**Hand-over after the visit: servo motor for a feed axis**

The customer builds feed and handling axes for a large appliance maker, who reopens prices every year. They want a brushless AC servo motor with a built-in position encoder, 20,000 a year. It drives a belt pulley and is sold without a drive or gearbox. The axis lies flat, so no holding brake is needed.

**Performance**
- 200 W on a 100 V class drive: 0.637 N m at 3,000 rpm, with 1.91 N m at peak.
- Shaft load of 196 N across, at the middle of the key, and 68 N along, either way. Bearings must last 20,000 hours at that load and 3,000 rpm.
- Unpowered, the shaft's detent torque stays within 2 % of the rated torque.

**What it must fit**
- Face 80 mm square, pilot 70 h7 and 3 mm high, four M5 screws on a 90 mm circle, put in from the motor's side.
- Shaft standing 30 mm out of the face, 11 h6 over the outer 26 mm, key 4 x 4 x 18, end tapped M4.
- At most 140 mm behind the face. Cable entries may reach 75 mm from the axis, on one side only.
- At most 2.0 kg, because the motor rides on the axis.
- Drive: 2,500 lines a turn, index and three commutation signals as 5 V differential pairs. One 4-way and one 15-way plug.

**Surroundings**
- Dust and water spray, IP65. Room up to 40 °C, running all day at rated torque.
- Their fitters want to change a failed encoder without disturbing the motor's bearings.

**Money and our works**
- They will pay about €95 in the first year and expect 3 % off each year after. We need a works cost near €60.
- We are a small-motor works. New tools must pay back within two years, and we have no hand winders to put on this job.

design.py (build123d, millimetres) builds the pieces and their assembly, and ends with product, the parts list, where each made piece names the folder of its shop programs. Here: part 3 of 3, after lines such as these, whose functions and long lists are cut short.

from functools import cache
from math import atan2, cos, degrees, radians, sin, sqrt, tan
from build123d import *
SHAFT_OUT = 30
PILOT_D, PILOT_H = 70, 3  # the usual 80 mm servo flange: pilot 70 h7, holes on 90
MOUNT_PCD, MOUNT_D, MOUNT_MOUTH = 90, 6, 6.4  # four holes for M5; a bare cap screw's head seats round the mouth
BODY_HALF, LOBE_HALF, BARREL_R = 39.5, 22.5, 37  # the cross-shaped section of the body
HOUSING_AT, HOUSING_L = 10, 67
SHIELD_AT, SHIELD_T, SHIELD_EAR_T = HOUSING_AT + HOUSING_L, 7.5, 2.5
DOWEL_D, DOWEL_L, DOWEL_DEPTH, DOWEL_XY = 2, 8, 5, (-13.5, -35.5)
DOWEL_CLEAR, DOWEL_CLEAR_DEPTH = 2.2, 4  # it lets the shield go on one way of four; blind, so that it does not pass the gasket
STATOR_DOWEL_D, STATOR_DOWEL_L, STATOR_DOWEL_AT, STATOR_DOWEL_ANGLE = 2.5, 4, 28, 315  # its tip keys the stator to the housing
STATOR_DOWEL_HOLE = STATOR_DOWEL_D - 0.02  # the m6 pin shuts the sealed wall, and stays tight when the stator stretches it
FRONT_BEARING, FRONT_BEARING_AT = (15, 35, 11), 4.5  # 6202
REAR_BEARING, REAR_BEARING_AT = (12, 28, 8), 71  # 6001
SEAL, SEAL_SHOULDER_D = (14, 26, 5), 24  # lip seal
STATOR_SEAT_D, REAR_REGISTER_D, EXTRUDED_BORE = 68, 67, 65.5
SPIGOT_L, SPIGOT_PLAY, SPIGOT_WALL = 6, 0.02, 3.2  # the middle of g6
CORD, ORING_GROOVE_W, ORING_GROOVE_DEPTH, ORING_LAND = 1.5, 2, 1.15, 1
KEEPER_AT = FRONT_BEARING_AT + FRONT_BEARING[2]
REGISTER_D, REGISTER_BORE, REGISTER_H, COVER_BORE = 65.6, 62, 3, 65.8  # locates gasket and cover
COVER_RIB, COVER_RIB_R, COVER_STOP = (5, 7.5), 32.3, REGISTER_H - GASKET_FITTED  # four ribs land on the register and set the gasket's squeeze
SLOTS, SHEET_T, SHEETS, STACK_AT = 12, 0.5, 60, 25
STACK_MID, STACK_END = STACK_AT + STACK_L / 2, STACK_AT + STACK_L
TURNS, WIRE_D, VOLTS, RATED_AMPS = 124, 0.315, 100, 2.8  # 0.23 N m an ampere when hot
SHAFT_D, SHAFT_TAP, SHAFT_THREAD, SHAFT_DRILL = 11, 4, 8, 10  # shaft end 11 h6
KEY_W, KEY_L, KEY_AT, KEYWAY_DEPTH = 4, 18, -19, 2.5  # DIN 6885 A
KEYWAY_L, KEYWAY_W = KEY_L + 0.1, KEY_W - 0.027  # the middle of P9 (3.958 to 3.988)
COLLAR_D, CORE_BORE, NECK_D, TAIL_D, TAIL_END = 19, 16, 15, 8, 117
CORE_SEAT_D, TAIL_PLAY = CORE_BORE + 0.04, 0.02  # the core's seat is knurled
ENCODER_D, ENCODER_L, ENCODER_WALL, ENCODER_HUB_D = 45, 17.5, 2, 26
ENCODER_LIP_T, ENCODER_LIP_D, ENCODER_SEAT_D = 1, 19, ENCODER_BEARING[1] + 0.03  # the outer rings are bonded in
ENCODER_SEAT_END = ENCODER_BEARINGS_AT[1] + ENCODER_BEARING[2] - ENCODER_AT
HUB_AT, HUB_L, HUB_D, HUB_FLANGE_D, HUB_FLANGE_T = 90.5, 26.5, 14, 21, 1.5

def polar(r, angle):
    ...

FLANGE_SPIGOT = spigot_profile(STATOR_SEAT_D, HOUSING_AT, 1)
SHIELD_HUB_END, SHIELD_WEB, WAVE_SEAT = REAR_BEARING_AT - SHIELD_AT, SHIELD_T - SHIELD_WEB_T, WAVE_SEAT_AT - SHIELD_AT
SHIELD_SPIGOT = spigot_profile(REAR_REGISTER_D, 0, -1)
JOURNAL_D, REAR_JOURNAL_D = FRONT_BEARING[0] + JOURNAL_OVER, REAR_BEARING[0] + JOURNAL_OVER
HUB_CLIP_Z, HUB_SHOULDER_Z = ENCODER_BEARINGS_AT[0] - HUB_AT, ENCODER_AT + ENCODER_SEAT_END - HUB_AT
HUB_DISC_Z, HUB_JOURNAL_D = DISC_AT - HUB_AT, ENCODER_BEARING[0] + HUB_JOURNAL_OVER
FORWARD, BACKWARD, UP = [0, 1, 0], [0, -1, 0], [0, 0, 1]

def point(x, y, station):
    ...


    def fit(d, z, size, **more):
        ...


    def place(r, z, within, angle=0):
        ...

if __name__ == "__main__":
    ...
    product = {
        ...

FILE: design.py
        # a fit that is drawn at the middle of its band (k5, j5, g6, f6, P9) has that band's width laid about the drawn size
        "tolerances": {
            "Front flange": {"general": "ISO 2768-mK", "datums": [[*polar(MOUNT_PCD / 2 - 2, 32), 0], [PILOT_D / 2, 0, -PILOT_H / 2]], "features": [
                fit(PILOT_D, -PILOT_H / 2, "h7"), fit(FRONT_BEARING[1], KEEPER_AT - 5, "H6", position=0.03, ra=0.8), fit(SEAL[1], 0, "H8"),
                fit(2 * FLANGE_SPIGOT[0][0], HOUSING_AT + SPIGOT_L - 2, "js6", position=0.03),
                fit(2 * FLANGE_SPIGOT[2][0], HOUSING_AT + ORING_LAND + 1, "h9", position=0.05),
                place(BARREL_R - 1, HOUSING_AT, 0.03), place(FRONT_BEARING[1] / 2 - 2, FRONT_BEARING_AT, 0.03)]},
            "Housing": {"general": "ISO 2768-mK", "datums": [[0, BARREL_R, 0], [STATOR_SEAT_D / 2, 0, STACK_MID - HOUSING_AT]], "features": [
                fit(STATOR_SEAT_D, STACK_MID - HOUSING_AT, "H6", ra=1.6), fit(REAR_REGISTER_D, HOUSING_L - SPIGOT_L, "H7", position=0.03, ra=1.6),
                place(BARREL_R - 1, HOUSING_L, 0.04), {"at": [*DOWEL_XY, HOUSING_L - 2], "d": DOWEL_D, "size": "H7", "position": 0.08},
                {"at": [*polar(BARREL_R - 1.5, STATOR_DOWEL_ANGLE), STATOR_DOWEL_AT - HOUSING_AT], "d": STATOR_DOWEL_HOLE, "size": "H7"}]},
            "Rear shield": {"general": "ISO 2768-mK", "datums": [[0, BARREL_R, 0], [SHIELD_SPIGOT[0][0], 0, 2 - SPIGOT_L]], "features": [
                fit(REAR_BEARING[1], 0, "H6", position=0.03, ra=0.8), fit(2 * SHIELD_SPIGOT[0][0], 2 - SPIGOT_L, "js6"),
                fit(2 * SHIELD_SPIGOT[2][0], -ORING_LAND - 1, "h9", position=0.05), fit(REGISTER_D, SHIELD_T + 1, "h9"),
                place(REAR_BEARING[1] / 2 - 2, WAVE_SEAT, 0.03), place(BARREL_R - 1, SHIELD_T, 0.03), place(REGISTER_BORE / 2 + 0.6, SHIELD_T + REGISTER_H, 0.03),
                {"at": [*DOWEL_XY, 2], "d": DOWEL_CLEAR, "size": "H11", "position": 0.1}]},
            "Encoder cover": {"general": "ISO 2768-mK", "datums": [[BODY_HALF - 1.5, 0, 0]], "features": [place(COVER_RIB_R - 0.6, COVER_STOP, 0.03, 45)]},
            "Rotor shaft": {"general": "ISO 2768-mK", "datums": [[JOURNAL_D / 2, 0, KEEPER_AT - 5], [REAR_JOURNAL_D / 2, 0, REAR_BEARING_AT + 4], [COLLAR_D / 2 - 1, 0, KEEPER_AT]], "features": [
                fit(SHAFT_D, KEY_AT, "h6", position=0.02, ra=0.8), fit(SEAL[0], 0, "h8", ra=0.4),
                fit(JOURNAL_D, KEEPER_AT - 5, "js5", ra=0.4), fit(REAR_JOURNAL_D, REAR_BEARING_AT + 4, "js5", ra=0.4),
                *[fit(TAIL_D - TAIL_PLAY, z, "js6", position=0.01, ra=0.8) for z in (HUB_AT + HUB_SHOULDER_Z, TAIL_END - 1)],
                fit(CORE_SEAT_D, STACK_MID, [0, 0.05], position=0.03), place(NECK_D / 2 - 0.7, REAR_BEARING_AT, 0.04),
                {"at": [0, (SHAFT_D - KEYWAY_DEPTH) / 2, KEY_AT + KEYWAY_L / 2], "size": "js9"}]},  # the keyway's width, at its round end
            "Rotor lamination": {"general": "ISO 2768-fH", "datums": [[CORE_BORE / 2 + 1, 0, 0], [CORE_BORE / 2, 0, SHEET_T / 2]], "features": [fit(CORE_BORE, SHEET_T / 2, [-0.04, 0.015])]},
            "Encoder body": {"general": "ISO 2768-mK", "datums": [[ENCODER_D / 2 - 1, 0, ENCODER_L], [ENCODER_SEAT_D / 2, 0, ENCODER_SEAT_END / 2]], "features": [
                fit(ENCODER_SEAT_D, ENCODER_SEAT_END / 2, "js7", ra=1.6), place(ENCODER_LIP_D / 2 + 0.4, ENCODER_LIP_T, 0.03)]},
            "Encoder hub": {"general": "ISO 2768-mK", "datums": [[HUB_D / 2 - 0.5, 0, HUB_SHOULDER_Z], [HUB_JOURNAL_D / 2, 0, HUB_SHOULDER_Z - 5]], "features": [
                fit(TAIL_D, HUB_SHOULDER_Z, "H7", position=0.02), fit(HUB_JOURNAL_D, HUB_SHOULDER_Z - 5, "js5", ra=0.4), place(HUB_FLANGE_D / 2 - 1, HUB_DISC_Z, 0.02)]},
        },
        "stands": False,
        "mounted": ["Front flange-1"],
        "spec": {
            "grams": 1800,
            "volts": VOLTS, "watts": 200, "ip": 65, "rpm": 3000,
            "mates": [["Front flange-1", f"PCD {MOUNT_PCD}"]],
            "loads": [{"on": "Rotor shaft-1", "newtons": 196, "way": [0, 0, -1], "at": point(0, 0, KEY_AT)},
                      {"on": "Rotor shaft-1", "newtons": 68, "way": BACKWARD, "at": point(0, 0, -SHAFT_OUT)},
                      {"joint": "shaft", "newton_metres": 1.91}],
        },
    }
